We move small goods between hand-loaded stations in a warehouse, and staff now push them on trolleys. We need a compact driverless carrier that takes one loose tote at a time from station to station.

1. **Load.** It carries our stacking totes, 530 x 400 x 240 mm and 2 kg empty, up to 60 kg including the tote. Staff set them on and lift them off by hand, from either side.
2. **Travel.** 1 m/s laden, on ramps of 4 % and over door sills of 5 mm.
3. **Space.** At most 700 mm wide. It turns round on the spot in an aisle of 1.1 m, and passes under benches with 650 mm of clear height, tote on board.
4. **Mass.** At most 65 kg without load. Our platform lift takes 125 kg in all.
5. **Shift.** 8 hours on one charge. Our chargers give 24 V packs 5 A overnight. A pack must be changeable on site with hand tools.
6. **Safety.** It finds its way without floor markings. Fully laden at 1 m/s, it stops within 0.5 m of travel when a person steps in front. It also stops on touching something low that it has not seen. It will be assessed to ISO 3691-4.
7. **Use.** Staff send it on and clear faults at the carrier itself.
8. **Surroundings.** Indoors, dry, smooth concrete, 5 to 35 °C.
9. **Volume and cost.** 200 a year, at a build cost of no more than 7,500 euros each.
10. **Maker.** A sheet-metal and machine shop with an electronics bench, working in lots of about twenty. There is no budget for large moulds or press tools, and two people assemble.

The designer's answer:

## What the load and floor ask for

I budget 50 kg for the carrier, so gross mass is 110 kg, or 1,079 N. Laden on the ramp, with rolling resistance taken as 2 %:

- rolling 22 N, slope 43 N, acceleration at 0.5 m/s² 55 N: 120 N in all
- per wheel of 180 mm: 120 / 2 x 0.09 = 5.4 N m
- wheel speed at 1 m/s: 106 rpm

The stop is harder. Only driven wheels brake, so the share of weight on them sets the stopping distance.

## Keeping the drive wheels on the floor

Two driven wheels at mid-length let the carrier spin about its own middle. Casters at the four corners steady it. The question is how to share the weight.

| Choice | At the brief's limits | Result |
|---|---|---|
| Drive wheels fixed to a rigid frame | Front casters on a 5 mm sill lift the axle by 2.7 mm | Drive wheels hang free |
| Drive wheels on springs, set for the empty carrier (196 N) | Grip 0.6 x 196 = 118 N, so 1.1 m/s² and a 0.62 m stop | Misses 0.5 m |
| The same, set for full load (432 N) | Leaves 59 N of the empty weight on four casters | Unsteady when empty |
| **Rocker: drive wheel behind a pivot, front caster ahead** | Drive wheels carry 40 to 44 % of a centred load, full or empty | Chosen |
| Moulded shell | Needs large moulds | Excluded |
| **Flat and rolled sheet skin** | No dedicated tools | Chosen |
| Two scanners at opposite corners | All-round view, but a second safety scanner to buy | Loses on cost |
| **One scanner in a front slot** | About 239° of view | Chosen |

The pivot lies 112 mm ahead of the axle. The trailing caster touches the floor 133 mm further forward. A 5 mm sill tilts the arm by about 1.2°, and the rubber buffers allow 3° each way.

With 40 % of the weight on the drive wheels and a friction of 0.6, braking is 0.6 x 0.40 x 9.81 = 2.4 m/s². After 0.15 s of delay the carrier stops in 0.36 m on the level and 0.40 m down the ramp. The pivot is only 60 mm above the floor, so braking shifts little load between wheel and caster.

## Two drives end to end

Each drive is a 24 V, 150 W servo motor with brake and encoder, in line with a 20:1 planetary gearbox.

| | Needed | Given |
|---|---|---|
| Torque at the wheel | 5.4 N m | 0.48 x 20 x 0.9 = 8.6 rated, 21.6 peak |
| Wheel speed | 106 rpm | 150 rpm |
| Brake at the wheel | 0.6 x 216 N x 0.09 = 12 N m | 1 x 20 = 20 N m |
| Radial load on the output | 280 N, with a tote packed to one side | 1,500 N rated |

A unit reaches from 24 mm beside the middle plane to the shaft's end at 251 mm. Both therefore fit end to end in a 560 mm body, and no angle gearbox is needed. The hub clamps against the gearbox shaft's shoulder, which saves a separate axle and its bearings.

## A body with a gap at scan height

The scanner serves for both safety and navigation. It looks out 211 mm above the floor, through a slot about 32 mm high that runs round the front and back along both sides. No post may stand in that slot. The upper frame's rails therefore overhang the front posts by about 200 mm.

If the whole 600 N lands on the front cross tube, each 25.4 x 1.5 mm rail takes 300 N at 170 mm, or 51 N m. At the screw holes over the post that gives about 70 MPa, against a yield of 235.

The deck is one flat 6.35 mm plate, 342 mm up, with no rim along its sides in the way of hands. A 2.4 m/s² stop needs a friction coefficient of 0.24 under the tote. With less, it could slide off onto whoever made the carrier stop, so a ledge 19 mm high stands ahead of the tote and one behind, each 5 mm beyond its rim and so about 10 mm clear of its tapered foot. They take 60 x 2.4 = 144 N at most from a steady stop, and are short enough to leave the deck's screws free. The scanner stands on a plate that three screws level from above.

## Feeling what lies below the beam

A sliding bumper feels low things ahead that pass under the scanner's beam. It has 10 mm of travel on two guide pins, 160 mm apart. A knock at its end falls well outside them, so the pins run in ball bushings and not in plain ones. Two springs push back with 23 N at rest and 42 N at full travel. Ultrasonic sensors look ahead at 149 mm. Behind, two more pairs and a soft safety edge guard slow reversing.

## Pieces, materials and processes

At 200 a year, laser cutting, folding and milling need no dedicated dies. The tyre has the only mould.

| Pieces | Material | Process and what it asks |
|---|---|---|
| Base tray, seats, posts, upper frame | Mild steel, 3.04 mm sheet and 25.4 mm tube | Laser, fold, saw, weld; dowel holes reamed after welding |
| Front bridge | DC01 steel, 1.9 mm | Laser, fold from the ends inward, zinc |
| Side panels, rear cover, front skirt, bumper faces, trims | Aluminium 5052, 3.04 mm | Laser; flat, or rolled about upright axes only |
| Deck, shelf | Aluminium 6061, 6.35 mm | Laser, then mill; the deck is tapped for the ledges |
| Tote ledges | Aluminium 6061, 19 mm square bar | Saw, drill, countersink |
| Swing arms, pivot brackets | Aluminium 6061 | Milled and bored |
| Rim; hub; pivot pin | 6061; C45; 42CrMo4 | Turned; hub broached, pin hardened and ground |
| Tyre | TPU | Moulded onto the rim |
| Front band | Acrylic, 3 mm | Laser, bent hot |
| Lamp blocks, sonar holders | ABS | Printed |

Steel skins would add about 9 kg, more than the 5.5 kg that my estimate leaves, so the skins are aluminium.

**Bought:** drives, casters, battery, scanner, computer, touch screen, safety relay, contactor and stop buttons.

## Power and cables

8 h at 85 W takes 680 Wh. A 30 Ah pack would give 684 Wh with 5 % held back, which leaves nothing for the low sensor named below. The 24 V, 40 Ah pack holds 960 Wh and charges in 8 h at 5 A. It lies behind the motors.

Two clamped looms run along the sides, past the pack. Each motor's leads have a loop that takes the arm's swing. Lamp leads run above the slot and never cross the beam. Leads to the rear cover and to the right panel's screen and push buttons have slack, so that these can be laid aside. The stop buttons in the two side panels have no such loop, and their leads must be disconnected.

The four stop buttons form one chain: two at the rear and one in each side panel, 154 mm behind the nose and so within reach from the front. With the left one alone, the right side would have none. The lead between the two side panels runs behind the scanner's way out.

## Building and mending it

1. Weld the base and the upper frame. Bolt the rear casters to the base.
2. Build each drive on its arm, with bracket, caster and wheel. Lower it until the bracket's dowels enter the tray.
3. Add side beams, bumper, electrics, front bridge and front shell.
4. Bolt on the upper frame, then the band, trims, panels and rear cover.
5. Set in the scanner and the pack, then screw on the deck with its ledges.

Ten deck screws open the way to both scanner and pack; the scanner then has three screws, and the pack's strap four nuts. A wheel comes off sideways once its side panel and side beam are off.

## Check against the brief

| Need | Verdict |
|---|---|
| 60 kg tote, loaded from either side | Met for strength. Grip on the deck **to be tested** |
| 1 m/s, 4 % ramp | Met by calculation |
| 5 mm sill | **To be tested**: from rest it needs about 230 N of push, and grip gives about 260 N. With goods only in the tote's rear half, the rear casters need about 270 N and grip gives 200 N: **missed** from rest. Larger rear casters or a run-up must be worked out |
| Width 700 mm | Met: 616 mm over the stop buttons on both sides |
| Turn in 1.1 m | Met: 948 mm swept by the safety edge |
| Height 650 mm | Met: 582 mm with tote |
| Mass 65 kg | Not shown yet. I estimate that the pieces could come to 59.5 kg, not the 50 kg budgeted, which puts 119.5 kg on the lift. Both are still inside the limits; each wheel would then need 5.9 N m, of 8.6 rated. The low sensor, the wider bumper and the tail's guard must fit into the 5.5 kg left; to be weighed |
| 8 h | **To be tested**: 10.7 h on the budget, with 5 % held back. The pack gives 960 x 0.95 / 8 = 114 W over the shift, which leaves 29 W for the low sensor, the tail's guard and weight above the budget |
| 24 V, 5 A charging; pack change | Met |
| No floor markings | Met by the scanner; navigation to be tested |
| Stop in 0.5 m | 0.40 m down the ramp with a centred load at full grip, by calculation. A tote packed to the rear takes longer: with goods only in its rear half, the drive wheels carry about 31 %, and the same sum gives 0.50 m, with nothing in hand; goods packed still closer to the end **miss** it. The pivots' place must be worked out anew; **to be tested** |
| Stop on low contact | **Missed at speed**: from 1 m/s, with 0.05 s of delay, it pushes on for about 0.26 m on the level and 0.30 m down the ramp. Good only at a creep, and **missed** at the front corners, which the bumper leaves bare. A safety-rated sensor, looking ahead below the beam, must slow it to a creep before contact. Its kind, its place in the front and a field as wide as the body have to be worked out |
| ISO 3691-4 | Not ready: the misses above count against it, and nothing senses a person beside the tail as it swings in a turn. A guard for the tail's sides has to be designed; then to be tested |
| Use at the carrier | Met, but the screen's centre is only 242 mm up, so staff stoop |
| Dry indoor use, 5 to 35 °C | Vents in the rear cover; heat to be tested |
| 7,500 euros | Not costed. Served by one scanner, sheet skins, stock drives and casters, and no large moulds; the 40 Ah pack adds to the cost, and the low sensor, the wider bumper and the tail's guard come on top |
| Lots of about twenty, two assemblers | No press tools, and only the tyre's mould. Whether two people keep up isn't shown; the hours per carrier have to be worked out |

Trade-offs I accept, except where a change is named:

- Only friction holds the tote sideways, so the speed in curves must be set from the measured grip. Lengthwise it can slide until it meets a ledge.
- The bumper stands 4 mm proud and covers about 405 of the 560 mm width. A foot at a corner isn't felt, so it must span the full width. How the skirt, the trims and the tray's front tabs make way for it has to be worked out, and how it is guided: the pins are only 160 mm apart, and the casters leave no room to spread them. Knocks at its new ends are to be tested.
- In a hard laden stop the rear casters lose more than half of their load. A tote packed to the front could lift them, at an estimated 1.5 m/s², and braking more gently than that would overrun 0.5 m down the ramp. The arms' buffers catch the frame after 3°, with the rear casters, 407 mm behind the pivots, 21 mm up. It can't go on over the front casters, as that would lift the drive wheels, which do the braking. I don't accept this lift: the new place for the pivots must suit totes packed to either end. The dip and the drop back are to be tested.
- Apart from the wheels and casters, the lowest points are the stop pins' ends, 32 mm above the floor.

Not yet in the model that follows:

- Release waits for the wider bumper, the low sensor, the guard for the tail's sides, the pivots' new place, and the larger rear casters or run-up for the sill.

design.py (build123d, millimetres) builds the pieces and their assembly, and ends with product, the parts list, where each made piece names the folder of its shop programs. Its other words: bodies: what moves as one, the first standing still; joins: how the copies of a body hold; joints: a tree, each at 0 in the pose drawn; stops: copies that meet at the end of a range; couples: gears, screws, belts and cables; followers: pushed along until they touch; rolls: how it runs on the floor; springs: their two ends; cables: drawn only; order: each copy with the way it comes from, and how far; show: about six seconds of the product at work; along: threaded on before the wire is fixed; carries: the load of its use; yearly: how many are made in a year; spec: the ratings, loads, sizes and flows of such a product; drives: what moves each axis; tools: tool points with their payload. Part 1 of 4:

FILE: design.py
"""Compact logistics AGV with tote. It drives toward -y; +x is its left. Of each pair, copy 1 is on the right."""

from math import cos, hypot, radians, sin, tan

from build123d import *


SIDES = (-1, 1)
UP = (Align.CENTER, Align.CENTER, Align.MIN)
DOWN = (Align.CENTER, Align.CENTER, Align.MAX)

# Stock
STRIP, THIN, MID, THICK, PLATE = 1.21, 1.52, 1.9, 3.04, 6.35
BEND_R = {THIN: 2, MID: 2, THICK: 4}
TUBE, TUBE_WALL = 25.4, 1.5
CLEAR = {3: 3.4, 4: 4.5, 5: 5.5, 6: 6.6, 8: 9}
PITCH = {3: 0.5, 4: 0.7, 5: 0.8, 6: 1, 8: 1.25, 10: 1.5}
CLINCH = {3: (4.2, 6.3, 1.5), 4: (5.4, 7.9, 2), 5: (6.4, 8.7, 2), 6: (8.7, 11, 4)}  # shank, body, height
RIVET_NUT = {4: (6, 10), 5: (7, 11)}  # body, length
INSERT_D, INSERT_L, SINK_M5 = 4, 4, 11.2

# Body in plan: a shallow V in front, square behind
HALF_W, TAIL, CORNER_R, CORNER_Y = 280, 380, 40, -314
VEE, NOSE_R = 7, 100
NOSE = CORNER_Y - CORNER_R / cos(radians(VEE)) - (HALF_W - CORNER_R) * tan(radians(VEE))
SEAM_FRONT, SEAM_REAR, SEAM = -312, 318, 0.5
INNER_W, INNER_TAIL = HALF_W - THICK, TAIL - THICK

# Heights
TRIM_Z0, TRIM_Z1, SLOT_Z0, SLOT_Z1, DECK_Z1 = 44, 65, 197, 229, 342
DECK_Z0 = DECK_Z1 - PLATE
SKIN_Z1 = DECK_Z0 - SEAM
SHELF_Z0 = SLOT_Z0 - PLATE

# Deck
DECK_LIP, DECK_CHAMFER = 1, 1.5
GROOVE_X, GROOVE_Y, GROOVE_SLANT, GROOVE_W, GROOVE_DEEP = 198, 179, 33, 1.587, 0.6
DIMPLE_D, DIMPLE_POINT, DIMPLE_PITCH, DIMPLE_ROW, DIMPLE_Y0, DIMPLE_MARGIN = 5, 118, 34.5, 18, -351, 15
DECK_SCREW_X, GUSSET_SCREW = 138, (208, -233)

# Side panels
SLOT_END, SLOT_SLANT = -140, 25
STRIP_W, STRIP_Z = 4, 160
NOTCH_L, NOTCH_H = 18, 8
PANEL_SCREWS_TOP, PANEL_SCREWS_LOW, PANEL_SCREW_LOW_Z = (-276, -213, 217, 300), (-276, 300), 67.5

# Control panel, in its own frame: u runs forward, v up
BEZEL_Y, BEZEL_Z, BEZEL_L, BEZEL_H, BEZEL_CUT, BEZEL_PROUD = 135, 241, 336, 132, 20, 0.5
BEZEL_FLANGE, BEZEL_FLANGE_TOP, BEZEL_FLANGE_CUT, BEZEL_BACK = 8, 1, 22, 4.4
WINDOW_U, WINDOW_V, WINDOW_L, WINDOW_H, WINDOW_BEVEL, WINDOW_R = -55, 1, 180, 112, 3, 4
BUTTON_D, BUTTONS = 19, [(106 + i * 26, WINDOW_V + j * 31) for j in (1, -1) for i in (-1, 1)]
PINHOLE_D, PINHOLES = 2.5, [(106, 18), (106, -34)]
SCREEN_L, SCREEN_H, SCREEN_T, SCREEN_THREAD = 190, 120, 16, 4.8
SCREEN_SCREWS = [(WINDOW_U + i * 102, WINDOW_V + j * 36) for i in SIDES for j in SIDES]
SCREEN_SOCKETS = {"supply": (0, 6), "data": (18, -8)}

# Front, along each face of the V: u runs outward from the nose
BAND_T, BAND_Z0, SHELF_R = 3, 228, 5
LED_ARC_U, LED_ARC_Z, LED_ARC_R = 229, 189, 120
LEDS = [(LED_ARC_U - LED_ARC_R * sin(radians(a)), LED_ARC_Z + LED_ARC_R * cos(radians(a))) for a in range(-6, 35, 8)]
SONAR_U, SONAR_Z, SONAR_PITCH, SONAR_HEX, SONAR_MOUTH = 104, 149, 41, 33, 23
BUMPER_U, BUMPER_SLANT, BUMPER_Z1, BUMPER_CROWN, BUMPER_LIFT, BUMPER_R, BUMPER_FLAT = 204, 13, 113, 5, 7, 16, 14
BUMPER_PROUD, BUMPER_GAP, BUMPER_NOSE_R, BUMPER_TRAVEL = 4, 3, 30, 10
SCANNER_Y, SCANNER_HOLE, SCANNER_D = -291, 100, 76

# Tote
TOTE_L, TOTE_W, TOTE_H, TOTE_Y, TOTE_R = 530, 400, 240, -6, 12
TOTE_RIB, TOTE_DRAFT, TOTE_WALL, TOTE_FOOT, TOTE_BELTS = 13, 1.2, 2.5, 12, (205, 224)
TOTE_SIDE_RIBS, TOTE_END_RIB = (-189, -63, 63, 189), 124
GRIP_W, GRIP_Z0, GRIP_Z1, GRIP_OUT, GRIP_FOOT_W = 104, 190, 219, 11, 122
LABEL_X0, LABEL_Z0, LABEL_L, LABEL_H = 28, 14, 155, 48
LEDGE_L, LEDGE_W, LEDGE_GAP, LEDGE_SCREW_X = 240, 19.05, 5, 90  # square bar, between the deck screws
LEDGES = [TOTE_Y + e * (TOTE_L / 2 + LEDGE_GAP + LEDGE_W / 2) for e in SIDES]
LEDGE_SCREWS = [(s * LEDGE_SCREW_X, y) for y in LEDGES for s in SIDES]

# Rear cover fittings: x, z and panel hole
STOPS, STOP_HOLE, STOP_PROUD = [(-190, 275), (190, 275)], 22, 28
SIDE_STOP = (-230, 275)  # y and z on each side panel, within reach from the front
MAIN_SWITCH, RELEASE_SWITCH, MAIN_HOLE = (70, 215), (0, 215), 22
CHARGE_SOCKET, CHARGE_HOLE = (70, 150), 16
AERIAL, AERIAL_HOLE = (0, 275), 12
SPEAKER, SPEAKER_PITCH = (-70, 215), 44
VENT_Z, VENT_L, VENT_W, VENT_PITCH, VENT_X, VENT_COUNT = 212, 60, 5, 12, 180, 6
REAR_SONAR_X = 170
EDGE_Z, EDGE_L, EDGE_H, EDGE_PROUD, EDGE_RAIL, EDGE_SCREWS, EDGE_LEAD, EDGE_HOLE = 100, 440, 30, 40, 10, (-180, 0, 180), -92, 10
LUG_X, LUG_W, REAR_SCREWS_LOW = 100, 30, (-200, 0, 200)

# Drive axle
WHEEL_D, WHEEL_W, WHEEL_X, TYRE_T, TYRE_R, TYRE_LIP_D, TYRE_WALL_D = 180, 40, 250, 7, 12, 144, 96
AXLE_Z = WHEEL_D / 2
RATIO, MOTOR_RPM, MOTOR_NM, MOTOR_PEAK_NM, GEAR_YIELD = 20, 3000, 0.48, 1.2, 0.9

# Drive unit, as distances from the middle plane
ENCODER_X, BRAKE_X, MOTOR_X, MOTOR_FACE, GEAR_FACE = 24, 44, 72, 140, 216
FRAME_60, MOTOR_PILOT, MOTOR_PCD, MOTOR_SHAFT, MOTOR_FLANGE = 60, 50, 70, 14, 8  # 60 mm servo flange
GEAR_PILOT, GEAR_PCD, SHAFT_D, SHAFT_SHOULDER, SHAFT_END = 40, 52, 16, 221, 251  # size 60 planetary output
HUB_SCREW_X = 160
KEY_W, KEY_L, KEY_X, KEYWAY_TO = 5, 22, 238, 10.3  # DIN 6885 A
ARM_X1, ARM_T = 226, 25.4
ARM_X0 = ARM_X1 - ARM_T
ARM_X = ARM_X1 - ARM_T / 2
HUB_D, HUB_SEAT, HUB_FLANGE_D, HUB_FLANGE_T, HUB_SPIGOT_D, HUB_SPIGOT_L, HUB_RECESS = 28, SHAFT_END + 0.5, 64, 7, 32, 5, 22
WEB_X, WEB_T, RIM_BORE, RIM_CHAMFER, WHEEL_PCD, WHEEL_SCREWS = HUB_SEAT + HUB_FLANGE_T, 6, 140, 3, 48, 5
RIM_D, RIM_HALF = WHEEL_D - 2 * TYRE_T, WEB_X + WEB_T - WHEEL_X
END_WASHER_D, END_WASHER_T, SPIGOT_PLAY = 21, 3, 0.03

PIVOT_Y, PIVOT_Z, SWING = -112, 60, 3
ARM_RING_R, ARM_EYE_R, ARM_WAIST, ARM_TAIL, ARM_TAIL_H, ARM_FILLET, ARM_POCKET = 36, 12, 22, 86, 16, 10, 61
ARM_SLOT_Y, ARM_SLOT_Z, ARM_SLOT_L, ARM_SLOT_W, ARM_SLOT_LEAN, ARM_STOP_HOLE = -62, 77, 44, 20, 14, 16
ARM_KNEE_Y, ARM_KNEE_TOP_Y, ARM_NOSE_H = -200, -196, 21
SHOE_T, SHOE_W, SHOE_L, SHOE_SCREW = 9.53, 76, 84, 34
PIN_D, BUSH_OD, BUSH_L, BUSH_FLANGE_D, BUSH_FLANGE = 12, 14, 10, 20, 1
CLEVIS_GAP, CHEEK, CLEVIS_HALF, CLEVIS_TOE, CLEVIS_GAP_H, CLEVIS_H = ARM_T + 2 * BUSH_FLANGE + 0.2, 11, 17, 35, 52, 62
CLEVIS_W = CLEVIS_GAP + 2 * CHEEK
CLEVIS_SCREWS, CLEVIS_DOWEL, DOWEL_D, DOWEL_L = ((CLEVIS_GAP + CHEEK) / 2, 11), -27, 5, 12  # ISO 2338
CLIP_GROOVE, CLIP_T, CLIP_SLOT, CLIP_Z = 10, 1.2, 1.3, CLEVIS_W / 2 + 0.1  # DIN 6799
PIN_L, PIN_PLAY, CLEVIS_THREAD = 57, 0.04, 15
STOP_PIN_Y, STOP_PIN_L, STOP_PIN_HOLE, STOP_WASHER_T = 70, 70, 8.2, 2  # ISO 7379
BUFFER_D, BUFFER_BORE, BUFFER_T, SPACER_BORE = 22, 9.4, 8, 10.3
TAIL_LIFT = (STOP_PIN_Y + BUFFER_D / 2 - PIVOT_Y) * tan(radians(SWING))
GUARD_Z, GUARD_KNEE, GUARD_Y, GUARD_STUD, GUARD_LAND = 192, 45, 100, 115, 10

# Base
TRAY_Z0, TRAY_Z1, TRAY_FRONT, TRAY_END_W, TRAY_FLANGE_Y1 = 42, 85, -343, 238, 338
FRONT_TAB_U, FRONT_TAB_W, FRONT_TAB_Z, SKIN_GAP, BATTERY_WINDOW = 227, 32, 75, 0.5, (270, 80)
BEAM_X, BEAM_Z0, BEAM_END, BEAM_SCREW_X, BEAM_SCREW_Y = 244, TRAY_Z0 - THICK, -SEAM_FRONT, 255, (-215, -145, 145, 215)
FLOOR = TRAY_Z0 + THICK
WHEEL_WELL_L, WHEEL_WELL_X, WHEEL_WELL_Z = 176, 227, 54
CROSS_Y, CROSS_L, CROSS_W, CROSS_H = (-190, 189), 520, 20, 36
CASTER_X, CASTER_Y, CASTER_D, CASTER_W, CASTER_H, CASTER_TRAIL, CASTER_HOLES, CASTER_WELL = 190, 270, 75, 25, 100, 25, (60, 46), 136
CASTERS = [(s * CASTER_X, e * CASTER_Y) for e in SIDES for s in SIDES]
CASTER_SEAT_W, CASTER_SEAT_L, CASTER_PLATE_T = 148, 80, 3
BRIDGE_NUT = (54, 20)
POST_X, POST_Y, POST_CAP_L = 257, (-110, 327), 33
POSTS = [(s, y) for y in POST_Y for s in SIDES]
FRAME_Z0, FRAME_Z, RAIL_X = DECK_Z0 - TUBE, DECK_Z0 - TUBE / 2, INNER_W - TUBE / 2
POST_L = FRAME_Z0 - PLATE - FLOOR
RAIL_Y1, FRAME_TUBES, KEY_HOLE, GUSSET_L = POST_Y[1] + TUBE / 2, (-280, POST_Y[0], 200, POST_Y[1]), 11, 110
DECK_SCREWS = [(s * DECK_SCREW_X, y) for y in FRAME_TUBES for s in SIDES] + [(s * GUSSET_SCREW[0], GUSSET_SCREW[1]) for s in SIDES]
BUMP_Z = FLOOR + STOP_PIN_L - STOP_WASHER_T - BUFFER_T
TAIL_Z = round(BUMP_Z - TAIL_LIFT - ARM_TAIL_H / 2, 1)
DROOP_SPACER_L = round(TAIL_Z - ARM_TAIL_H / 2 - TAIL_LIFT - BUFFER_T - FLOOR, 1)
ARM_NOSE_Z = CASTER_H + SHOE_T

# Slot liners and lamps
LINER_Y1, LINER_GAP, LINER_FLANGE = POST_Y[0] - TUBE / 2, 0.5, 30
PILLAR_D, PILLAR_THREAD, HANGER_L, HANGER_X = 12.7, 12, 80, 200
CEILING = FRAME_Z0 - HANGER_L
LINER_PILLARS, LINER_PILLAR_L = [(s * 238, -170) for s in SIDES], SLOT_Z0 - THIN - FLOOR
LINER_SCREW_Z, BAND_STOP_L, BAND_STOP_W = (214, 247), 300, 14
SHELF_TONGUE, SHELF_SCREWS = -286, [(s * x, -298) for s in SIDES for x in (100, 205)]
LAMP_U, LAMP_BLOCK_L, LAMP_BLOCK_H, LAMP_BLOCK_T, LAMP_FOOT, LAMP_FOOT_T, LAMP_FOOT_SCREW = 200, 86, 48, 7, 32, 5, (32, 23)
LAMP_BOARD_L, LAMP_BOARD_H, LAMP_BOARD_Z, LAMP_SCREW, LAMP_SOCKET = 98, 62, 287, (32, 268), (0, -17)
LED_HOLE, LED_L, LED_LEAD, LED_DRILL = 5.2, 8.6, 2.54, 0.9
SONAR_HOLDER_L, SONAR_HOLDER_H, SONAR_HOLDER_T, SONAR_SPIGOT, SONAR_SCREW_U = 96, 36, 13, 1, 42
TRANSDUCER_D, TRANSDUCER_L, TRANSDUCER_LEAD, TRANSDUCER_DRILL, SONAR_SOCKET = 16, 12, 10, 1, (0, -11)
BOARD_T, BOARD_HOLE, BOARD_R, LEAD_POCKET = 1.6, 3.2, 2, (12, 4, 2)

# Scanner mount
BRIDGE_Y, BRIDGE_L, BRIDGE_FOOT, BRIDGE_LEG, BRIDGE_DIP, BRIDGE_DIP_Z = -280, 90, 256, 232, 75, 145
SCANNER_Z, SCANNER_BASE_H, SCANNER_HEAD_D, SCANNER_HEAD_H, SCANNER_PCD = 160, 39, 70, 35, 56  # it scans 211 above the floor
SCANNER_SOCKET_X, SCANNER_SOCKET_Y, SCANNER_SOCKET_Z = 17, 42, 20  # M12
LEVEL_D, LEVEL_R = 98, 43
LEVEL_SCREWS = [(LEVEL_R * sin(radians(a)), LEVEL_R * cos(radians(a))) for a in (0, 120, 240)]
LEVEL_SPRING_OD, LEVEL_SPRING_WIRE, LEVEL_SPRING_COILS, LEVEL_SPRING_FREE = 8, 1.2, 4, 15
LEVEL_SPRING_L = SCANNER_Z - THICK - BRIDGE_DIP_Z

# Bumper slide. It feels what lies under the scan plane, at creep speed; at travel speed the scanner stops the robot
GUIDE_X, GUIDE_Z, GUIDE_L, GUIDE_W, GUIDE_FLANGE_W, GUIDE_FLANGE_H, GUIDE_H, GUIDE_STUD = 80, 72, 80, 28, 66, 20, 40, (24, 62)
CARRIER_BACK, CARRIER_HALF, CARRIER_PAD, CARRIER_T, CARRIER_H, CARRIER_THREAD = -352, 170, (44, 100), 9, 25.4, 15
GUIDE_Y0 = CARRIER_BACK + BUMPER_TRAVEL
SHOULDER_D, GUIDE_HOLE, GUIDE_LIP, GUIDE_THREAD = 10, 11, 3, 8  # ISO 7379
LINEAR_OD, LINEAR_L = 19, 55  # LM10LUU
GUIDE_POCKET_L = GUIDE_L - GUIDE_LIP - LINEAR_L
BUMPER_SPRING_OD, BUMPER_SPRING_WIRE, BUMPER_SPRING_COILS, BUMPER_SPRING_FREE = 17.5, 1.3, 7, 44
BUMPER_SPRING_L = GUIDE_POCKET_L + BUMPER_TRAVEL
SWITCH_X, SWITCH_Y, SWITCH_L, SWITCH_W, SWITCH_H, SWITCH_SCREWS, PLUNGER_D = 24, 2, 36, 18, 14, (30, 36), 6

# Battery and electrics
BATTERY_L, BATTERY_W, BATTERY_H, BATTERY_Y = 290, 100, 167, 118
BATTERY_TRAY_L, BATTERY_LIP, STRAP_W, STRAP_STUD = 332, 18, 50, (158, 15)
PAD_SIZE, PAD_GAP, PAD_X = (60, 46, 5), 3.5, 105
DRIVER_X, DRIVER_Y, DRIVER_L, DRIVER_W, DRIVER_H, DRIVER_EAR, DRIVER_STUD = 92, -120, 118, 76, 34, 3, (67, 25)
DIN_Y, DIN_L, DIN_STUD, DIN_W, DIN_H, DIN_GAP = 285, 224, 106.5, 35, 7.5, 0.5  # EN 60715
FUSES, FUSE_SIZE, MODULE_SIZE = ("charging", "main", "release", "logic"), (18, 80, 64), (9, 80, 64)
DEVICES = {"relay": (45, 100, 112), "contactor": (45, 76, 80), "precharge": MODULE_SIZE, "minus": FUSE_SIZE, "diode": MODULE_SIZE, **dict.fromkeys(FUSES, FUSE_SIZE)}
DEVICE_PITCH = [size[0] + DIN_GAP for size in DEVICES.values()]
DEVICE_X = {name: sum(DEVICE_PITCH[:k]) + (DEVICE_PITCH[k] - sum(DEVICE_PITCH)) / 2 for k, name in enumerate(DEVICES)}
PILLAR_L, PILLAR_X, PILLAR_Y = 105, 174, (-100, 46, 166)  # the rear pair carries only cable clamps
PILLARS = [(s * PILLAR_X, y) for y in PILLAR_Y for s in SIDES]
CLAMP_BORE, CLAMP_D, CLAMP_W, CLAMP_T, CLAMP_REACH = 18, 22, 12, 1.6, 18.5  # DIN 3016
EPLATE_W, EPLATE_L, EPLATE_Y = 396, 170, -27
EPLATE_Z = FLOOR + PILLAR_L
STANDOFF_D, STANDOFF_L = 4.2, 10
BOARD_Z = EPLATE_Z + STANDOFF_L
COMPUTER_AT, COMPUTER_SIZE, COMPUTER_EAR, COMPUTER_SCREW = (-112, -27), (105, 130, 42), 2, (40, 72)
COMPUTER_SOCKETS, PORT_Z, PORT_OUT = {"supply": (1, 25), "control": (1, -3), "scanner": (1, -45), "screen": (-1, -18), "aerial": (-1, 12), "speaker": (-1, 30)}, 184, 3  # side, y
CONTROL_AT, CONTROL_SIZE, POWER_AT, POWER_SIZE, BOARD_INSET = (0, -10), (90, 110), (112, -10), (100, 110), 5
CONTROL_SOCKETS = {"lamp right": (-24, -48), "sonar right": (-8, -48), "sonar left": (8, -48), "lamp left": (24, -48), "computer": (-38, -20), "buttons": (-38, 18), "CAN": (38, -26), "supply": (38, 22), "safety": (-20, 48), "program": (18, 48),
                   "sonar rear right": (-38, -1), "sonar rear left": (38, -10)}
POWER_SOCKETS = {"input": (24, 46), "safety": (-22, 47), "control": (-42, 22), "computer": (-42, -4), "screen": (-42, -28)}
BOARD_HOLES = {size: [(i * (size[0] / 2 - BOARD_INSET), j * (size[1] / 2 - BOARD_INSET)) for i in SIDES for j in SIDES] for size in (CONTROL_SIZE, POWER_SIZE)}
STANDOFFS = [(at[0] + x, at[1] + y) for at, size in ((CONTROL_AT, CONTROL_SIZE), (POWER_AT, POWER_SIZE)) for x, y in BOARD_HOLES[size]]


def four(at, half):
    """The corners of a rectangle of holes."""
    return [(at[0] + i * half[0], at[1] + j * half[1]) for i in SIDES for j in SIDES]


def ring(pcd, count, start=45):
    return [(pcd / 2 * cos(radians(start + k * 360 / count)), pcd / 2 * sin(radians(start + k * 360 / count))) for k in range(count)]


# Holes in the base tray
GUIDE_STUDS = [(s * GUIDE_X + i * GUIDE_STUD[0], GUIDE_Y0 + GUIDE_STUD[1]) for s in SIDES for i in SIDES]
DRIVER_STUDS = [p for s in SIDES for p in four((s * DRIVER_X, DRIVER_Y), DRIVER_STUD)]
STRAP_STUDS = four((0, BATTERY_Y), STRAP_STUD)
DIN_STUDS = [(s * DIN_STUD, DIN_Y) for s in SIDES]
CLEVIS_BOLTS = [p for s in SIDES for p in four((s * ARM_X, PIVOT_Y), CLEVIS_SCREWS)]
BEAM_SCREWS = [(s * BEAM_SCREW_X, y) for s in SIDES for y in BEAM_SCREW_Y]
DOWELS = [(s * ARM_X + i * CLEVIS_SCREWS[0], PIVOT_Y + CLEVIS_DOWEL) for s in SIDES for i in SIDES]
STOP_PINS = [(s * ARM_X, STOP_PIN_Y) for s in SIDES]
GUARD_STUDS = [(s * WHEEL_X, GUARD_STUD) for s in SIDES]
BRIDGE_SCREWS = [(s * (CASTER_X + BRIDGE_NUT[0]), -CASTER_Y + j * BRIDGE_NUT[1]) for s in SIDES for j in SIDES]
COMPUTER_SCREWS = four(COMPUTER_AT, COMPUTER_SCREW)


# ---------------------------------------------------------------- shared outlines and frames


def nose_y(x, inset=0):
    """The front face at x, so far inside the skin."""
    return NOSE + abs(x) * tan(radians(VEE)) + inset / cos(radians(VEE))


def facet(side, inset=0, u=0, z=0):
    """A frame on one face of the V: x to the robot's left, y up, z out of the face."""
    c, s = cos(radians(VEE)), sin(radians(VEE))
    return Plane((side * (u * c - inset * s), NOSE + u * s + inset * c, z), (c, side * s, 0), (side * s, -c, 0))


def flank(x, y=0, z=0):
    """An upright frame across x: its x runs rearward, its y up, its z to the robot's left."""
    return Plane((x, y, z), (0, 1, 0), (1, 0, 0))


def plan(inset=0, nose_r=NOSE_R):
    """The body's outline from above, so far inside the skin."""
    w = HALF_W - inset
    with BuildSketch() as outline:
        Polygon((0, nose_y(0, inset)), (w, nose_y(w, inset)), (w, TAIL - inset), (-w, TAIL - inset), (-w, nose_y(w, inset)), align=None)
        fillet(outline.vertices().sort_by(Axis.Y)[1:], CORNER_R - inset)
        fillet(outline.vertices().sort_by(Axis.Y)[0], nose_r - inset)
    return outline.sketch


def wall(y0, y1, t=THICK, inset=0, nose_r=NOSE_R):
    """The skin's section between two stations."""
    with BuildSketch() as section:
        add(plan(inset, nose_r))
        add(plan(inset + t, nose_r), mode=Mode.SUBTRACT)
        with Locations((0, (y0 + y1) / 2)):
            Rectangle(3 * HALF_W, y1 - y0, mode=Mode.INTERSECT)
    return section.sketch


def bent(points, t):
    """The section of a folded sheet whose middle runs through the points."""
    with BuildSketch() as section:
        with BuildLine():
            FilletPolyline(*points, radius=BEND_R[t] + t / 2)
        trace(line_width=t)
    return section.sketch


def turned(*steps):
    """Half the section of a round piece, in the XZ plane, from (diameter, z) corners."""
    with BuildSketch(Plane.XZ) as section:
        Polygon(*[(d / 2, z) for d, z in steps], align=None)
    return section.sketch


def sleeve(outer, bore, length, edge=0.3):
    """A plain ring with broken edges, standing on z = 0."""
    with BuildPart() as part:
        Cylinder(outer / 2, length, align=UP)
        Hole(bore / 2)
        if edge:
            chamfer(part.edges().filter_by(GeomType.CIRCLE), edge)
    return part.part


def blind(d, depth, tap_d=0, tap_depth=0):
    """The room of a drilled hole down from z = 0, with its point and its thread."""
    mouth = [(tap_d, 0), (tap_d, -tap_depth), (d, -tap_depth)] if tap_d else [(d, 0)]
    with BuildPart() as room:
        revolve(turned((0, 0), *mouth, (d, -depth), (0, -depth - 0.3 * d)), Axis.Z)
    return room.part


def tapped(d, depth):
    return blind(round(d - PITCH[d], 1), depth + 3 * PITCH[d], d, depth)


# ---------------------------------------------------------------- skin


def groove_line(side):
    reach = HALF_W + 5
    run = GROOVE_Y + (reach - GROOVE_X) * tan(radians(GROOVE_SLANT))
    return [(side * reach, -run), (side * GROOVE_X, -GROOVE_Y), (side * GROOVE_X, GROOVE_Y), (side * reach, run)]


def dimple_rows():
    """The anti-slip field between the deck's grooves, row by row."""
    def free(x, y):
        beside = abs(x) < GROOVE_X - 8 or abs(y) > GROOVE_Y + 12 + (abs(x) - GROOVE_X) * tan(radians(GROOVE_SLANT))
        inside = abs(x) < HALF_W - DIMPLE_MARGIN and y > nose_y(x, DIMPLE_MARGIN)
        covered = any(abs(x) < LEDGE_L / 2 + DIMPLE_D and abs(y - q) < LEDGE_W / 2 + DIMPLE_D for q in LEDGES)
        return beside and inside and not covered and all(hypot(x - p, y - q) > 11 for p, q in DECK_SCREWS)

    rows = [[((i + (k + 1) % 2 / 2) * DIMPLE_PITCH, DIMPLE_Y0 + k * DIMPLE_ROW) for i in range(-8, 9)] for k in range(40)]
    return [[p for p in row if free(*p)] for row in rows]


def make_deck():
    with BuildPart() as deck:
        extrude(plan(-DECK_LIP), PLATE)
        chamfer(deck.edges().group_by(Axis.Z)[-1], DECK_CHAMFER)
        with BuildSketch(Plane.XY.offset(PLATE)):
            for side in SIDES:
                with BuildLine(mode=Mode.PRIVATE) as line:
                    Polyline(*groove_line(side))
                    offset(amount=GROOVE_W / 2)
                make_face(line.edges())
        extrude(amount=-GROOVE_DEEP, mode=Mode.SUBTRACT)
        with Locations(*[(x, y, PLATE) for x, y in DECK_SCREWS]):
            CounterSinkHole(CLEAR[5] / 2, SINK_M5 / 2, counter_sink_angle=90)
        with Locations(*[(x, y, PLATE) for x, y in LEDGE_SCREWS]):
            Hole(2.5)  # M5
        with Locations(*[(x, y, PLATE) for row in dimple_rows() for x, y in row]):
            Cone(0, DIMPLE_D / 2, DIMPLE_D / 2 / tan(radians(DIMPLE_POINT / 2)), align=DOWN, mode=Mode.SUBTRACT)
    return deck.part


def make_tote_ledge():
    """Keeps the tote from sliding off in a hard stop."""
    with BuildPart() as ledge:
        Box(LEDGE_L, LEDGE_W, LEDGE_W, align=UP)
        chamfer(ledge.edges().group_by(Axis.Z)[-1], DECK_CHAMFER)
        with Locations(*[(s * LEDGE_SCREW_X, 0, LEDGE_W) for s in SIDES]):
            CounterSinkHole(CLEAR[5] / 2, SINK_M5 / 2, counter_sink_angle=90)
    return ledge.part


def slant_y(z):
    """The slanted end of the scanner slot."""
    return SLOT_END + (SLOT_Z1 - z) * tan(radians(SLOT_SLANT))


def bezel_outline(grow=0):
    """Seen from outside; the upper rear and the lower front corner are cut."""
    with BuildSketch() as outline:
        Rectangle(BEZEL_L, BEZEL_H)
        chamfer([v for v in outline.vertices() if v.X * v.Y < 0], BEZEL_CUT)
        fillet(outline.vertices(), 1.5)
        if grow:
            offset(amount=grow)
    return outline.sketch


BEZEL_FRAME = Plane((-INNER_W, BEZEL_Y, BEZEL_Z), (0, -1, 0), (-1, 0, 0))


def side_panel(with_bezel):
    """Flat; x runs rearward and y up."""
    z0, notch_z = TRIM_Z1 + SEAM / 2, SKIN_Z1 - NOTCH_H
    with BuildPart() as panel:
        with BuildSketch():
            Polygon((SEAM_FRONT, z0), (SEAM_REAR, z0), (SEAM_REAR, SKIN_Z1), (SEAM_FRONT + NOTCH_L, SKIN_Z1), (SEAM_FRONT + NOTCH_L, notch_z), (SEAM_FRONT, notch_z),
                    (SEAM_FRONT, SLOT_Z1), (SLOT_END, SLOT_Z1), (slant_y(SLOT_Z0), SLOT_Z0), (SEAM_FRONT, SLOT_Z0), align=None)
            with Locations(*[(y, FRAME_Z) for y in PANEL_SCREWS_TOP]):
                Circle(CLEAR[4] / 2, mode=Mode.SUBTRACT)
            with Locations(*[(y, PANEL_SCREW_LOW_Z - 5) for y in PANEL_SCREWS_LOW]):  # open slots, which drop over the lower screws
                SlotCenterToCenter(10, CLEAR[4], 90, mode=Mode.SUBTRACT)
            if with_bezel:
                with Locations((BEZEL_Y, BEZEL_Z)):
                    add(mirror(bezel_outline(0.3), Plane.YZ, mode=Mode.PRIVATE), mode=Mode.SUBTRACT)
            with Locations(SIDE_STOP):
                Circle((STOP_HOLE + 0.3) / 2, mode=Mode.SUBTRACT)
        extrude(amount=THICK)
    return panel.part


def make_right_panel():
    return side_panel(True)


def make_left_panel():
    return side_panel(False)


def make_side_strip():
    """The bright moulding along the slot and down the side."""
    shift = STRIP_W / cos(radians(SLOT_SLANT))
    low, high = STRIP_Z + STRIP_W, SLOT_Z1 + STRIP_W
    with BuildPart() as strip:
        with BuildSketch():
            Polygon((SEAM_FRONT, SLOT_Z1), (SLOT_END, SLOT_Z1), (slant_y(STRIP_Z), STRIP_Z), (SEAM_REAR, STRIP_Z), (SEAM_REAR, low),
                    (slant_y(low) + shift, low), (slant_y(high) + shift, high), (SEAM_FRONT, high), align=None)
        extrude(amount=STRIP)
    return strip.part


def make_bezel():
    """Inlaid in the right panel; z = 0 is the panel's inner face."""
    with BuildPart() as bezel:
        with BuildSketch() as flange:  # behind the panel, cut away at the post's cap
            with Locations((0, (BEZEL_FLANGE_TOP - BEZEL_FLANGE) / 2)):
                Rectangle(BEZEL_L + 2 * BEZEL_FLANGE, BEZEL_H + BEZEL_FLANGE + BEZEL_FLANGE_TOP)
            chamfer([v for v in flange.vertices() if v.X < 0 < v.Y], BEZEL_FLANGE_CUT)
            fillet(flange.vertices(), 4)
        extrude(amount=-BEZEL_BACK)
        extrude(bezel_outline(), THICK + BEZEL_PROUD, dir=(0, 0, 1))
        with BuildSketch(Plane.XY.offset(-BEZEL_BACK)):
            with Locations((WINDOW_U, WINDOW_V)):
                RectangleRounded(WINDOW_L, WINDOW_H, WINDOW_R)
        extrude(amount=2 * PLATE, mode=Mode.SUBTRACT)
        chamfer(bezel.faces().sort_by(Axis.Z)[-1].inner_wires()[0].edges(), WINDOW_BEVEL)
        with Locations(*BUTTONS):
            Hole(BUTTON_D / 2)
        with Locations(*PINHOLES):
            Hole(PINHOLE_D / 2)
        with Locations(*[Location((u, v, -BEZEL_BACK), (180, 0, 0)) for u, v in SCREEN_SCREWS]):
            add(tapped(3, SCREEN_THREAD), mode=Mode.SUBTRACT)
    return bezel.part


def bumper_half(side, grow=0):
    """One half of the bumper, seen square to its face of the V."""
    lean, fall = tan(radians(BUMPER_SLANT)), tan(radians(BUMPER_CROWN))
    foot, top = BUMPER_U + grow + TRIM_Z0 * lean, BUMPER_Z1 + grow
    knee_z = (top - (foot - BUMPER_FLAT) * fall) / (1 - lean * fall)
    with BuildSketch() as half:
        Polygon(*[(side * u, z) for u, z in ((-2, 0), (foot, 0), (foot - knee_z * lean, knee_z), (BUMPER_FLAT, top), (-2, top))][::side], align=None)
        fillet(half.vertices().sort_by_distance((side * foot, top))[0], BUMPER_R + grow)
    return half.sketch


def bumper_cut_out(side):
    with BuildPart() as room:
        extrude(facet(side, 10) * bumper_half(side, BUMPER_GAP), 20, dir=facet(side).z_dir)
    return room.part


def chevron(side, z):
    """All that lies under a line which starts at z at the bumper's end and rises to the nose."""
    with BuildSketch() as below:
        Polygon(*[(side * u, v) for u, v in ((-2, 0), (BUMPER_U + 20, 0), (BUMPER_U + 20, z), (BUMPER_U + 1, z), (BUMPER_FLAT, z + BUMPER_LIFT), (-2, z + BUMPER_LIFT))][::side], align=None)
    with BuildPart() as room:
        extrude(facet(side, 10) * below.sketch, 20, dir=facet(side).z_dir)
    return room.part


def bumper_strip(z0, z1=None):
    with BuildPart() as outline:
        for side in SIDES:
            extrude(facet(side, 10) * bumper_half(side), 20, dir=facet(side).z_dir)
    with BuildPart() as strip:
        extrude(wall(2 * NOSE, SEAM_FRONT, THICK, -BUMPER_PROUD, BUMPER_NOSE_R), BUMPER_Z1 + 1)
        add(outline.part, mode=Mode.INTERSECT)
        add([chevron(side, z0) for side in SIDES], mode=Mode.SUBTRACT)
        if z1:
            add(chevron(-1, z1) + chevron(1, z1), mode=Mode.INTERSECT)
    return strip.part


def make_bumper_bar():
    return bumper_strip(TRIM_Z1 + SEAM / 2)


def make_bumper_lip():
    return bumper_strip(TRIM_Z0, TRIM_Z1 - SEAM / 2)


def sonar_openings(play=0):
    """A pair of hexagons, flat at top and bottom."""
    with BuildSketch() as pair:
        with GridLocations(SONAR_PITCH, 0, 2, 1):
            RegularPolygon(SONAR_HEX / 2 - play, 6)
    return pair.sketch


def make_front_skirt():
    with BuildPart() as skirt:
        extrude(Pos(0, 0, TRIM_Z1 + SEAM / 2) * wall(2 * NOSE, SEAM_FRONT - SEAM), SHELF_Z0 - TRIM_Z1 - SEAM / 2)
        for side in SIDES:
            add(bumper_cut_out(side), mode=Mode.SUBTRACT)
            with BuildSketch(facet(side, 0, SONAR_U, SONAR_Z)):
                add(sonar_openings())
            extrude(amount=-THICK, mode=Mode.SUBTRACT)
    return skirt.part


def make_shelf():
    """The rounded top of the front shell. Its tongue lies under the slot's floor."""
    with BuildPart() as shelf:
        extrude(plan(), PLATE)
        fillet(shelf.edges().group_by(Axis.Z)[-1], SHELF_R)
        split(bisect_by=Plane.XZ.offset(SEAM - SEAM_FRONT), keep=Keep.TOP)
        with Locations((0, SEAM_FRONT - SEAM)):
            Box(2 * BRIDGE_FOOT, SHELF_TONGUE - SEAM_FRONT + SEAM, PLATE - THIN, align=(Align.CENTER, Align.MIN, Align.MIN))
        with Locations((0, SCANNER_Y)):
            Cylinder(SCANNER_HOLE / 2, PLATE, align=UP, mode=Mode.SUBTRACT)
        with Locations(*SHELF_SCREWS):
            Cylinder(CLEAR[4] / 2, PLATE, align=UP, mode=Mode.SUBTRACT)
    return shelf.part


def make_front_band():
    notch_z = SKIN_Z1 - NOTCH_H + SEAM
    with BuildPart() as band:
        extrude(Pos(0, 0, BAND_Z0) * wall(2 * NOSE, SEAM_FRONT - SEAM, BAND_T), SKIN_Z1 - BAND_Z0)
        extrude(Pos(0, 0, notch_z) * wall(SEAM_FRONT - SEAM, SEAM_FRONT + NOTCH_L - SEAM, BAND_T), SKIN_Z1 - notch_z)
        for side in SIDES:
            with BuildSketch(facet(side)):
                with Locations(*[(side * u, z) for u, z in LEDS]):
                    Circle(LED_HOLE / 2)
            extrude(amount=-2 * BAND_T, mode=Mode.SUBTRACT)
    return band.part


def make_band_stop():
    """Under the deck; takes a knock on the band"""
    with BuildPart() as stop:
        with BuildSketch():
            add(wall(2 * NOSE, SEAM_FRONT, BAND_STOP_W, BAND_T + SKIN_GAP))
            Rectangle(BAND_STOP_L, -4 * NOSE, mode=Mode.INTERSECT)
        extrude(amount=PLATE)
    return stop.part


def side_trim(side):
    with BuildPart() as trim:
        extrude(Pos(0, 0, TRIM_Z0) * wall(2 * NOSE, SEAM_REAR), TRIM_Z1 - SEAM / 2 - TRIM_Z0)
        split(bisect_by=Plane.YZ.offset(side * BUMPER_U / 2), keep=Keep.TOP if side > 0 else Keep.BOTTOM)
        add(bumper_cut_out(side), mode=Mode.SUBTRACT)
    return trim.part


def make_right_trim():
    return side_trim(-1)


def make_left_trim():
    return side_trim(1)


def make_rear_trim():
    with BuildPart() as trim:
        extrude(Pos(0, 0, TRIM_Z0) * wall(SEAM_REAR + SEAM, 2 * TAIL), TRIM_Z1 - SEAM / 2 - TRIM_Z0)
    return trim.part


REAR_SCREWS = [(x, TRAY_Z1 - 10) for x in REAR_SCREWS_LOW] + [(s * LUG_X, FRAME_Z + 3) for s in SIDES]


def make_rear_cover():
    with BuildPart() as cover:
        extrude(Pos(0, 0, TRIM_Z1 + SEAM / 2) * wall(SEAM_REAR + SEAM, 2 * TAIL), SKIN_Z1 - TRIM_Z1 - SEAM / 2)
        with BuildSketch(Plane.XZ.offset(-TAIL)):
            for places, d in ((STOPS, STOP_HOLE), ([MAIN_SWITCH, RELEASE_SWITCH], MAIN_HOLE), ([CHARGE_SOCKET], CHARGE_HOLE), ([AERIAL], AERIAL_HOLE), ([(EDGE_LEAD, EDGE_Z)], EDGE_HOLE)):
                with Locations(*places):
                    Circle((d + 0.3) / 2)
            with Locations(*REAR_SCREWS, *[(x, EDGE_Z) for x in EDGE_SCREWS]):
                Circle(CLEAR[4] / 2)
            with Locations(*[(s * REAR_SONAR_X, SONAR_Z) for s in SIDES]):
                add(sonar_openings())
            with Locations(SPEAKER):
                with GridLocations(SPEAKER_PITCH, SPEAKER_PITCH, 2, 2):
                    Circle(CLEAR[3] / 2)
                with GridLocations(0, 8, 1, 5):
                    SlotOverall(32, 4)
            with Locations(*[(s * VENT_X, VENT_Z) for s in SIDES]):
                with GridLocations(0, VENT_PITCH, 1, VENT_COUNT):
                    SlotOverall(VENT_L, VENT_W)
        extrude(amount=THICK, mode=Mode.SUBTRACT)
    return cover.part


def make_lower_liner():
    """The slot's black floor and back wall."""
    z, y, half = SLOT_Z0 - THIN / 2, LINER_Y1 - THIN / 2, INNER_W - LINER_GAP
    with BuildPart() as liner:
        extrude(flank(0) * bent([(SEAM_FRONT, z), (y, z), (y, CEILING - THIN - LINER_GAP)], THIN), half, both=True)
        with BuildSketch(Plane.XY.offset(SLOT_Z0)):
            with Locations((0, SCANNER_Y)):
                Circle(SCANNER_HOLE / 2)
            with Locations(*SHELF_SCREWS):
                Circle(CLEAR[4] / 2)
            with Locations(*LINER_PILLARS):
                Circle(CLEAR[5] / 2)
        extrude(amount=-THIN, mode=Mode.SUBTRACT)
        with BuildSketch(Plane.XZ.offset(-LINER_Y1)):
            with Locations(*[(s * POST_X, LINER_SCREW_Z[0]) for s in SIDES]):
                Circle(CLEAR[4] / 2)
        extrude(amount=THIN, mode=Mode.SUBTRACT)
    return liner.part


LAMP_FOOT_SCREWS = [tuple(facet(s, BAND_T + LAMP_FOOT_SCREW[1], LAMP_U + i * LAMP_FOOT_SCREW[0]).origin)[:2] for s in SIDES for i in SIDES]


def make_upper_liner():
    """The slot's black ceiling, which carries the band; the scanner is levelled and lifted out through its hole"""
    z, y = CEILING - THIN / 2, LINER_Y1 - THIN / 2
    with BuildPart() as liner:
        extrude(flank(0) * bent([(NOSE, z), (y, z), (y, z + LINER_FLANGE)], THIN), HALF_W, both=True)
        extrude(plan(THICK + LINER_GAP), DECK_Z1, mode=Mode.INTERSECT)
        with BuildSketch(Plane.XY.offset(CEILING)):
            with Locations(*[(s * HANGER_X, FRAME_TUBES[0]) for s in SIDES]):
                Circle(CLEAR[5] / 2)
            with Locations((0, SCANNER_Y)):
                Circle(SCANNER_HOLE / 2)
            with Locations(*LAMP_FOOT_SCREWS):
                Circle(CLINCH[4][0] / 2)
        extrude(amount=-THIN, mode=Mode.SUBTRACT)
        with BuildSketch(Plane.XZ.offset(-LINER_Y1)):
            with Locations(*[(s * POST_X, LINER_SCREW_Z[1]) for s in SIDES]):
                Circle(CLEAR[4] / 2)
        extrude(amount=THIN, mode=Mode.SUBTRACT)
    return liner.part


def tote_walls(inset, z0):
    """The tote's tapered body, so far inside the edges of its ribs."""
    with BuildPart() as body:
        for z, step in ((z0, inset + (TOTE_H - z0) * tan(radians(TOTE_DRAFT))), (TOTE_H, inset)):
            with BuildSketch(Plane.XY.offset(z)):
                RectangleRounded(TOTE_W - 2 * step, TOTE_L - 2 * step, TOTE_R + inset / 2)
        loft()
    return body.part


def make_tote():
    """A stock stacking box: rim, belts, upright ribs, and a grip at each end."""
    x, y, t = TOTE_W / 2, TOTE_L / 2, TOTE_WALL
    with BuildPart() as tote:
        for z, thick in ((TOTE_FOOT, t), (TOTE_BELTS[0], t), (TOTE_BELTS[1], t), (TOTE_H - 4, 4)):
            with BuildSketch(Plane.XY.offset(z)):
                Rectangle(TOTE_W + 2, TOTE_L + 2)
                if z == TOTE_BELTS[1]:  # this belt stands at the corners only
                    Rectangle(2 * TOTE_END_RIB, 2 * TOTE_L, mode=Mode.SUBTRACT)
                    Rectangle(2 * TOTE_W, 2 * TOTE_SIDE_RIBS[-1], mode=Mode.SUBTRACT)
                elif thick == t:
                    Rectangle(GRIP_FOOT_W if z == TOTE_FOOT else GRIP_W, 2 * TOTE_L, mode=Mode.SUBTRACT)
            extrude(amount=thick)
        with BuildSketch(Plane.XY.offset(TOTE_FOOT)):
            with Locations(*[(0, v) for v in TOTE_SIDE_RIBS]):
                Rectangle(TOTE_W, t)
            with GridLocations(2 * TOTE_END_RIB, 0, 2, 1):
                Rectangle(t, TOTE_L)
            for i in SIDES:
                for j in SIDES:
                    with Locations((i * (x - TOTE_R - 2), j * (y - TOTE_R - 2))):
                        Rectangle(4 * TOTE_R, t, 45 * i * j)
        extrude(amount=TOTE_H - TOTE_FOOT)
        with BuildSketch(Plane.XZ):  # the ribs beside the grips
            for i in SIDES:
                inner = [(GRIP_FOOT_W / 2, TOTE_FOOT), (GRIP_W / 2, GRIP_Z0), (GRIP_W / 2, TOTE_H)]
                Polygon(*[(i * u, z) for u, z in [(u + t, z) for u, z in inner] + inner[::-1]][::i], align=None)
            with Locations((0, (GRIP_Z1 + TOTE_H) / 2)):
                Rectangle(t, TOTE_H - GRIP_Z1)
        extrude(amount=y, both=True)
        add(tote_walls(0, 0), mode=Mode.INTERSECT)
        with BuildSketch(flank(0)) as hood:
            with Locations((0, GRIP_Z0)):
                Rectangle(TOTE_L + 2 * GRIP_OUT, GRIP_Z1 - GRIP_Z0, align=(Align.CENTER, Align.MIN))
            fillet(hood.vertices().group_by(Axis.Y)[-1], 6)
        extrude(amount=GRIP_W / 2 + t, both=True)
        with Locations((0, 0, GRIP_Z0)):
            Box(GRIP_W, TOTE_L + 2 * (GRIP_OUT - t), GRIP_Z1 - GRIP_Z0 - t - 1, align=UP, mode=Mode.SUBTRACT)
        add(tote_walls(TOTE_RIB, 0))
        add(tote_walls(TOTE_RIB + t, t + 1), mode=Mode.SUBTRACT)
    return tote.part


def make_tote_label():
    """Stuck across the ribs of the front end."""
    with BuildPart() as label:
        Box(LABEL_L, 0.3, LABEL_H, align=(Align.MIN, Align.MAX, Align.MIN))
    return label.part


def rim_crown():
    edge = RIM_D - 2 * RIM_CHAMFER
    return [(edge, -RIM_HALF), (RIM_D, RIM_CHAMFER - RIM_HALF), (RIM_D, RIM_HALF - RIM_CHAMFER), (edge, RIM_HALF)]


def make_tyre():
    """Its walls reach round the rim, which keeps it on; the outer one covers all that shows under the trim."""
    with BuildPart() as tyre:
        Cylinder(WHEEL_D / 2, WHEEL_W)
        fillet(tyre.edges().filter_by(GeomType.CIRCLE), TYRE_R)
        revolve(turned((0, -RIM_HALF), *rim_crown(), (0, RIM_HALF)), Axis.Z, mode=Mode.SUBTRACT)
        Cylinder(TYRE_LIP_D / 2, WHEEL_W, align=DOWN, mode=Mode.SUBTRACT)
        Hole(TYRE_WALL_D / 2)
    return tyre.part


# ---------------------------------------------------------------- welded base and upper frame


def caster_and_wheel_wells():
    with BuildSketch() as wells:
        with Locations(*CASTERS):
            Circle(CASTER_WELL / 2)
        for side in SIDES:
            with Locations((side * (WHEEL_WELL_X + HALF_W + 10) / 2, 0)):
                RectangleRounded(HALF_W + 10 - WHEEL_WELL_X, WHEEL_WELL_L, 5)
    return wells.sketch


def make_base_tray():
    """Folded up at the rear, and behind the skin at each corner; the wheels and casters reach through it."""
    z, x, w, tab = TRAY_Z0 + THICK / 2, POST_X + TUBE / 2, INNER_W - THICK / 2, 1.5 * THICK + SKIN_GAP
    with BuildPart() as tray:
        with BuildSketch(Plane.XY.offset(TRAY_Z0)):
            half = [(TRAY_END_W, TRAY_FRONT), (x, SEAM_FRONT), (x, TRAY_FLANGE_Y1 + 4), (TRAY_END_W, INNER_TAIL - 15)]
            Polygon(*half, *[(-u, v) for u, v in half[::-1]], align=None)
        extrude(amount=THICK)
        extrude(Plane.XZ.offset(-TRAY_FLANGE_Y1) * bent([(-w, TRAY_Z1), (-w, z), (w, z), (w, TRAY_Z1)], THICK), TRAY_FLANGE_Y1 - BEAM_END - 2, dir=(0, -1, 0))
        extrude(flank(0) * bent([(CASTER_Y, z), (INNER_TAIL - THICK / 2, z), (INNER_TAIL - THICK / 2, TRAY_Z1)], THICK), TRAY_END_W, both=True)
        for side in SIDES:
            face = facet(side, 0, FRONT_TAB_U)
            extrude(Plane(face.origin, -face.z_dir, face.x_dir) * bent([(20, z), (tab, z), (tab, FRONT_TAB_Z)], THICK), FRONT_TAB_W / 2, both=True)
        with BuildSketch():
            add(caster_and_wheel_wells())
            with Locations((0, BATTERY_Y)):
                RectangleRounded(*BATTERY_WINDOW, 10)
            for places, d in ((GUIDE_STUDS + DRIVER_STUDS + STRAP_STUDS + DIN_STUDS + GUARD_STUDS, 4), (PILLARS + LINER_PILLARS + CLEVIS_BOLTS, CLEAR[5]),
                              (DOWELS, DOWEL_D), (STOP_PINS, STOP_PIN_HOLE), (BEAM_SCREWS, CLINCH[6][0])):
                with Locations(*places):
                    Circle(d / 2)
        extrude(amount=FLOOR, mode=Mode.SUBTRACT)
        with BuildSketch(Plane.XZ.offset(-INNER_TAIL)):
            with Locations(*REAR_SCREWS[:len(REAR_SCREWS_LOW)]):
                Circle(RIVET_NUT[4][0] / 2)
        extrude(amount=THICK, mode=Mode.SUBTRACT)
    return tray.part


def make_side_beam():
    """Screwed under the tray's edge; it comes off with its trim to free the wheel. Turned round, it serves the other side."""
    z, w = BEAM_Z0 + THICK / 2, INNER_W - THICK / 2
    with BuildPart() as beam:
        extrude(Plane.XZ * bent([(BEAM_X, z), (w, z), (w, TRAY_Z1)], THICK), BEAM_END, both=True)
        with BuildSketch():
            add(caster_and_wheel_wells())
            with Locations(*BEAM_SCREWS):
                Circle(CLEAR[6] / 2)
        extrude(amount=WHEEL_WELL_Z, mode=Mode.SUBTRACT)
        with Locations(*[flank(0, s * y, PANEL_SCREW_LOW_Z).location for s in SIDES for y in PANEL_SCREWS_LOW]):
            Hole(RIVET_NUT[4][0] / 2)
    return beam.part


def make_cross_member():
    y, z = (CROSS_W - MID) / 2, MID / 2
    with BuildPart() as member:
        extrude(flank(0) * bent([(-CROSS_W / 2, z), (y, z), (y, CROSS_H)], MID), CROSS_L / 2, both=True)
    return member.part


def make_caster_seat():
    """Stands on the tray over a rear caster; z = 0 is the floor."""
    x, z = (CASTER_SEAT_W - THICK) / 2, CASTER_H + THICK / 2
    with BuildPart() as seat:
        extrude(Plane.XZ * bent([(-x, FLOOR), (-x, z), (x, z), (x, FLOOR)], THICK), CASTER_SEAT_L / 2, both=True)
        with GridLocations(*CASTER_HOLES, 2, 2):
            Hole(CLINCH[6][0] / 2)
    return seat.part


def make_bridge_foot():
    """Stands on the tray beside a front caster, whose axis is its own; z = 0 is the floor."""
    x, z = (CASTER_SEAT_W - THICK) / 2, CASTER_H + THICK / 2
    with BuildPart() as foot:
        extrude(Plane.XZ * bent([(BRIDGE_LEG - CASTER_X, z), (x, z), (x, FLOOR)], THICK), CASTER_SEAT_L / 2, both=True)
        with Locations(*[(BRIDGE_NUT[0], j * BRIDGE_NUT[1]) for j in SIDES]):
            Hole(CLINCH[5][0] / 2)
    return foot.part

def make_wheel_guard():
    """From the post, over the tyre, down to the tray; it has a hole for the post of either side."""
    y, top, low = POST_Y[0] + (TUBE + THIN) / 2, LINER_SCREW_Z[0] + GUARD_LAND, FLOOR + THIN / 2
    path = [(y, top), (y, GUARD_Z), (GUARD_KNEE, GUARD_Z), (GUARD_Y, GUARD_Z + GUARD_KNEE - GUARD_Y), (GUARD_Y, low), (GUARD_STUD + GUARD_LAND, low)]
    with BuildPart() as guard:
        extrude(flank(0) * bent(path, THIN), WHEEL_W / 2, both=True)
        with Locations(*[Plane.XZ * Pos(s * (POST_X - WHEEL_X), LINER_SCREW_Z[0]) for s in SIDES], (0, GUARD_STUD)):
            Hole(CLEAR[4] / 2)
    return guard.part


def box_tube(plane, length):
    with BuildPart() as tube:
        with BuildSketch(plane):
            RectangleRounded(TUBE, TUBE, 2.5)
            RectangleRounded(TUBE - 2 * TUBE_WALL, TUBE - 2 * TUBE_WALL, 2.5 - TUBE_WALL, mode=Mode.SUBTRACT)
        extrude(amount=length / 2, both=True)
    return tube.part


def make_deck_post():
    with BuildPart() as post:
        add(box_tube(Plane.XY, POST_L))
        with BuildSketch(Plane.XZ):  # rivet nuts for the slot liners
            with Locations(*[(0, z - FLOOR - POST_L / 2) for z in LINER_SCREW_Z]):
                Circle(RIVET_NUT[4][0] / 2)
        extrude(amount=TUBE, mode=Mode.SUBTRACT)
        with Locations(Plane.XZ * Pos(0, LINER_SCREW_Z[0] - FLOOR - POST_L / 2)):  # and for the wheel guard
            Hole(RIVET_NUT[4][0] / 2)
    return post.part


def make_post_cap():
    with BuildPart() as cap:
        with BuildSketch():
            with Locations((TUBE / 2 - LINER_GAP - POST_CAP_L / 2, 0)):
                RectangleRounded(POST_CAP_L, TUBE + 6, 2)
            Circle(3, mode=Mode.SUBTRACT)  # M6
        extrude(amount=PLATE)
    return cap.part


RAIL_MID, RAIL_L, FRAME_TUBE_L = (SEAM_FRONT + RAIL_Y1) / 2, RAIL_Y1 - SEAM_FRONT, 2 * RAIL_X - TUBE


def make_frame_rail():
    with BuildPart() as rail:
        add(box_tube(Plane.XZ, RAIL_L))
        with Locations(*[(0, y - RAIL_MID, 0) for y in POST_Y]):
            Cylinder(CLEAR[6] / 2, TUBE, align=DOWN, mode=Mode.SUBTRACT)
            Cylinder(KEY_HOLE / 2, TUBE, align=UP, mode=Mode.SUBTRACT)
        with Locations(*[flank(0, y - RAIL_MID).location for y in PANEL_SCREWS_TOP]):
            Hole(RIVET_NUT[4][0] / 2)
    return rail.part


def make_frame_tube():
    with BuildPart() as tube:
        add(box_tube(Plane.YZ, FRAME_TUBE_L))
        with GridLocations(2 * DECK_SCREW_X, 0, 2, 1):
            Cylinder(RIVET_NUT[5][0] / 2, TUBE, align=UP, mode=Mode.SUBTRACT)
        with GridLocations(2 * HANGER_X, 0, 2, 1):
            Cylinder(CLEAR[5] / 2, TUBE, align=DOWN, mode=Mode.SUBTRACT)
            Cylinder(KEY_HOLE / 2, TUBE, align=UP, mode=Mode.SUBTRACT)
    return tube.part


GUSSET_AT = (RAIL_X - TUBE / 2, FRAME_TUBES[0] + TUBE / 2)


def make_gusset():
    """Stiffens the overhanging front corner."""
    with BuildPart() as gusset:
        with BuildSketch():
            Polygon((10, 0), (GUSSET_L, 0), (GUSSET_L, 10), (10, GUSSET_L), (0, GUSSET_L), (0, 10), align=None)
            with Locations((GUSSET_AT[0] - GUSSET_SCREW[0], GUSSET_SCREW[1] - GUSSET_AT[1])):
                Circle(CLINCH[5][0] / 2, mode=Mode.SUBTRACT)
        extrude(amount=THICK / 2, both=True)
    return gusset.part


def make_cover_lug():
    """Under the rear tube; y = 0 is the cover's inner face."""
    with BuildPart() as lug:
        extrude(flank(0) * bent([(POST_Y[1] - INNER_TAIL, -THICK / 2), (-THICK / 2, -THICK / 2), (-THICK / 2, TUBE - 1)], THICK), LUG_W / 2, both=True)
        with Locations(Plane.XZ * Pos(0, REAR_SCREWS[-1][1] - FRAME_Z0)):
            Hole(RIVET_NUT[4][0] / 2)
    return lug.part


# ---------------------------------------------------------------- drive and suspension
# Round pieces lie along z, which points out of the robot's side.


SHOE_SCREWS = [-CASTER_Y + j * SHOE_SCREW for j in SIDES]


def arm_outline():
    """Seen from the robot's left, about the axle: x runs rearward and y up."""
    nose, top, belly = -CASTER_Y - SHOE_L / 2, ARM_NOSE_Z + ARM_NOSE_H, PIVOT_Z - ARM_EYE_R
    lower = [(nose, ARM_NOSE_Z), (ARM_KNEE_Y, ARM_NOSE_Z), (PIVOT_Y - ARM_EYE_R, belly), (PIVOT_Y + ARM_EYE_R, belly), (0, AXLE_Z - ARM_RING_R)]
    upper = [(0, AXLE_Z + ARM_RING_R), (-ARM_RING_R / 2, AXLE_Z + ARM_RING_R), (PIVOT_Y, PIVOT_Z + ARM_WAIST), (ARM_KNEE_TOP_Y, top), (nose, top)]
    with BuildSketch() as outline:
        Polygon(*[(y, z - AXLE_Z) for y, z in lower + upper], align=None)
        Circle(ARM_RING_R)
        with Locations((0, TAIL_Z - AXLE_Z)):
            Rectangle(ARM_TAIL, ARM_TAIL_H, align=(Align.MIN, Align.CENTER))
        fillet([v for v in outline.vertices() if nose < v.X < ARM_TAIL and abs(v.X) > 1], ARM_FILLET)
        fillet([v for v in outline.vertices() if v.X > ARM_TAIL - 1 or v.X < nose + 1], 2)
        with Locations((ARM_SLOT_Y, ARM_SLOT_Z - AXLE_Z)):
            SlotOverall(ARM_SLOT_L, ARM_SLOT_W, ARM_SLOT_LEAN, mode=Mode.SUBTRACT)
    return outline.sketch


def make_left_swing_arm():
    """z = 0 is the gearbox's side."""
    with BuildPart() as arm:
        extrude(arm_outline(), ARM_T, dir=(0, 0, 1))
        Cylinder(ARM_POCKET / 2, GEAR_FACE - ARM_X0, align=UP, mode=Mode.SUBTRACT)
        Hole(GEAR_PILOT / 2)
        with Locations(*ring(GEAR_PCD, 4)):
            Hole(CLEAR[5] / 2)
        with Locations((PIVOT_Y, PIVOT_Z - AXLE_Z)):
            Hole(BUSH_OD / 2)
        chamfer([e for e in arm.edges().filter_by(GeomType.CIRCLE) if e.is_closed and (e.radius == BUSH_OD / 2 or e.radius == GEAR_PILOT / 2)], 0.4)
        with Locations(Plane.XZ * Pos(STOP_PIN_Y, ARM_T / 2)):
            Hole(ARM_STOP_HOLE / 2)
        with Locations(*[Plane.XZ * Pos(y, ARM_T / 2) for y in SHOE_SCREWS]):
            Hole(CLEAR[6] / 2)
    return arm.part


def make_right_swing_arm():
    with BuildPart() as arm:
        add(make_left_swing_arm())
        mirror(about=Plane.XZ, mode=Mode.REPLACE)
    return arm.part
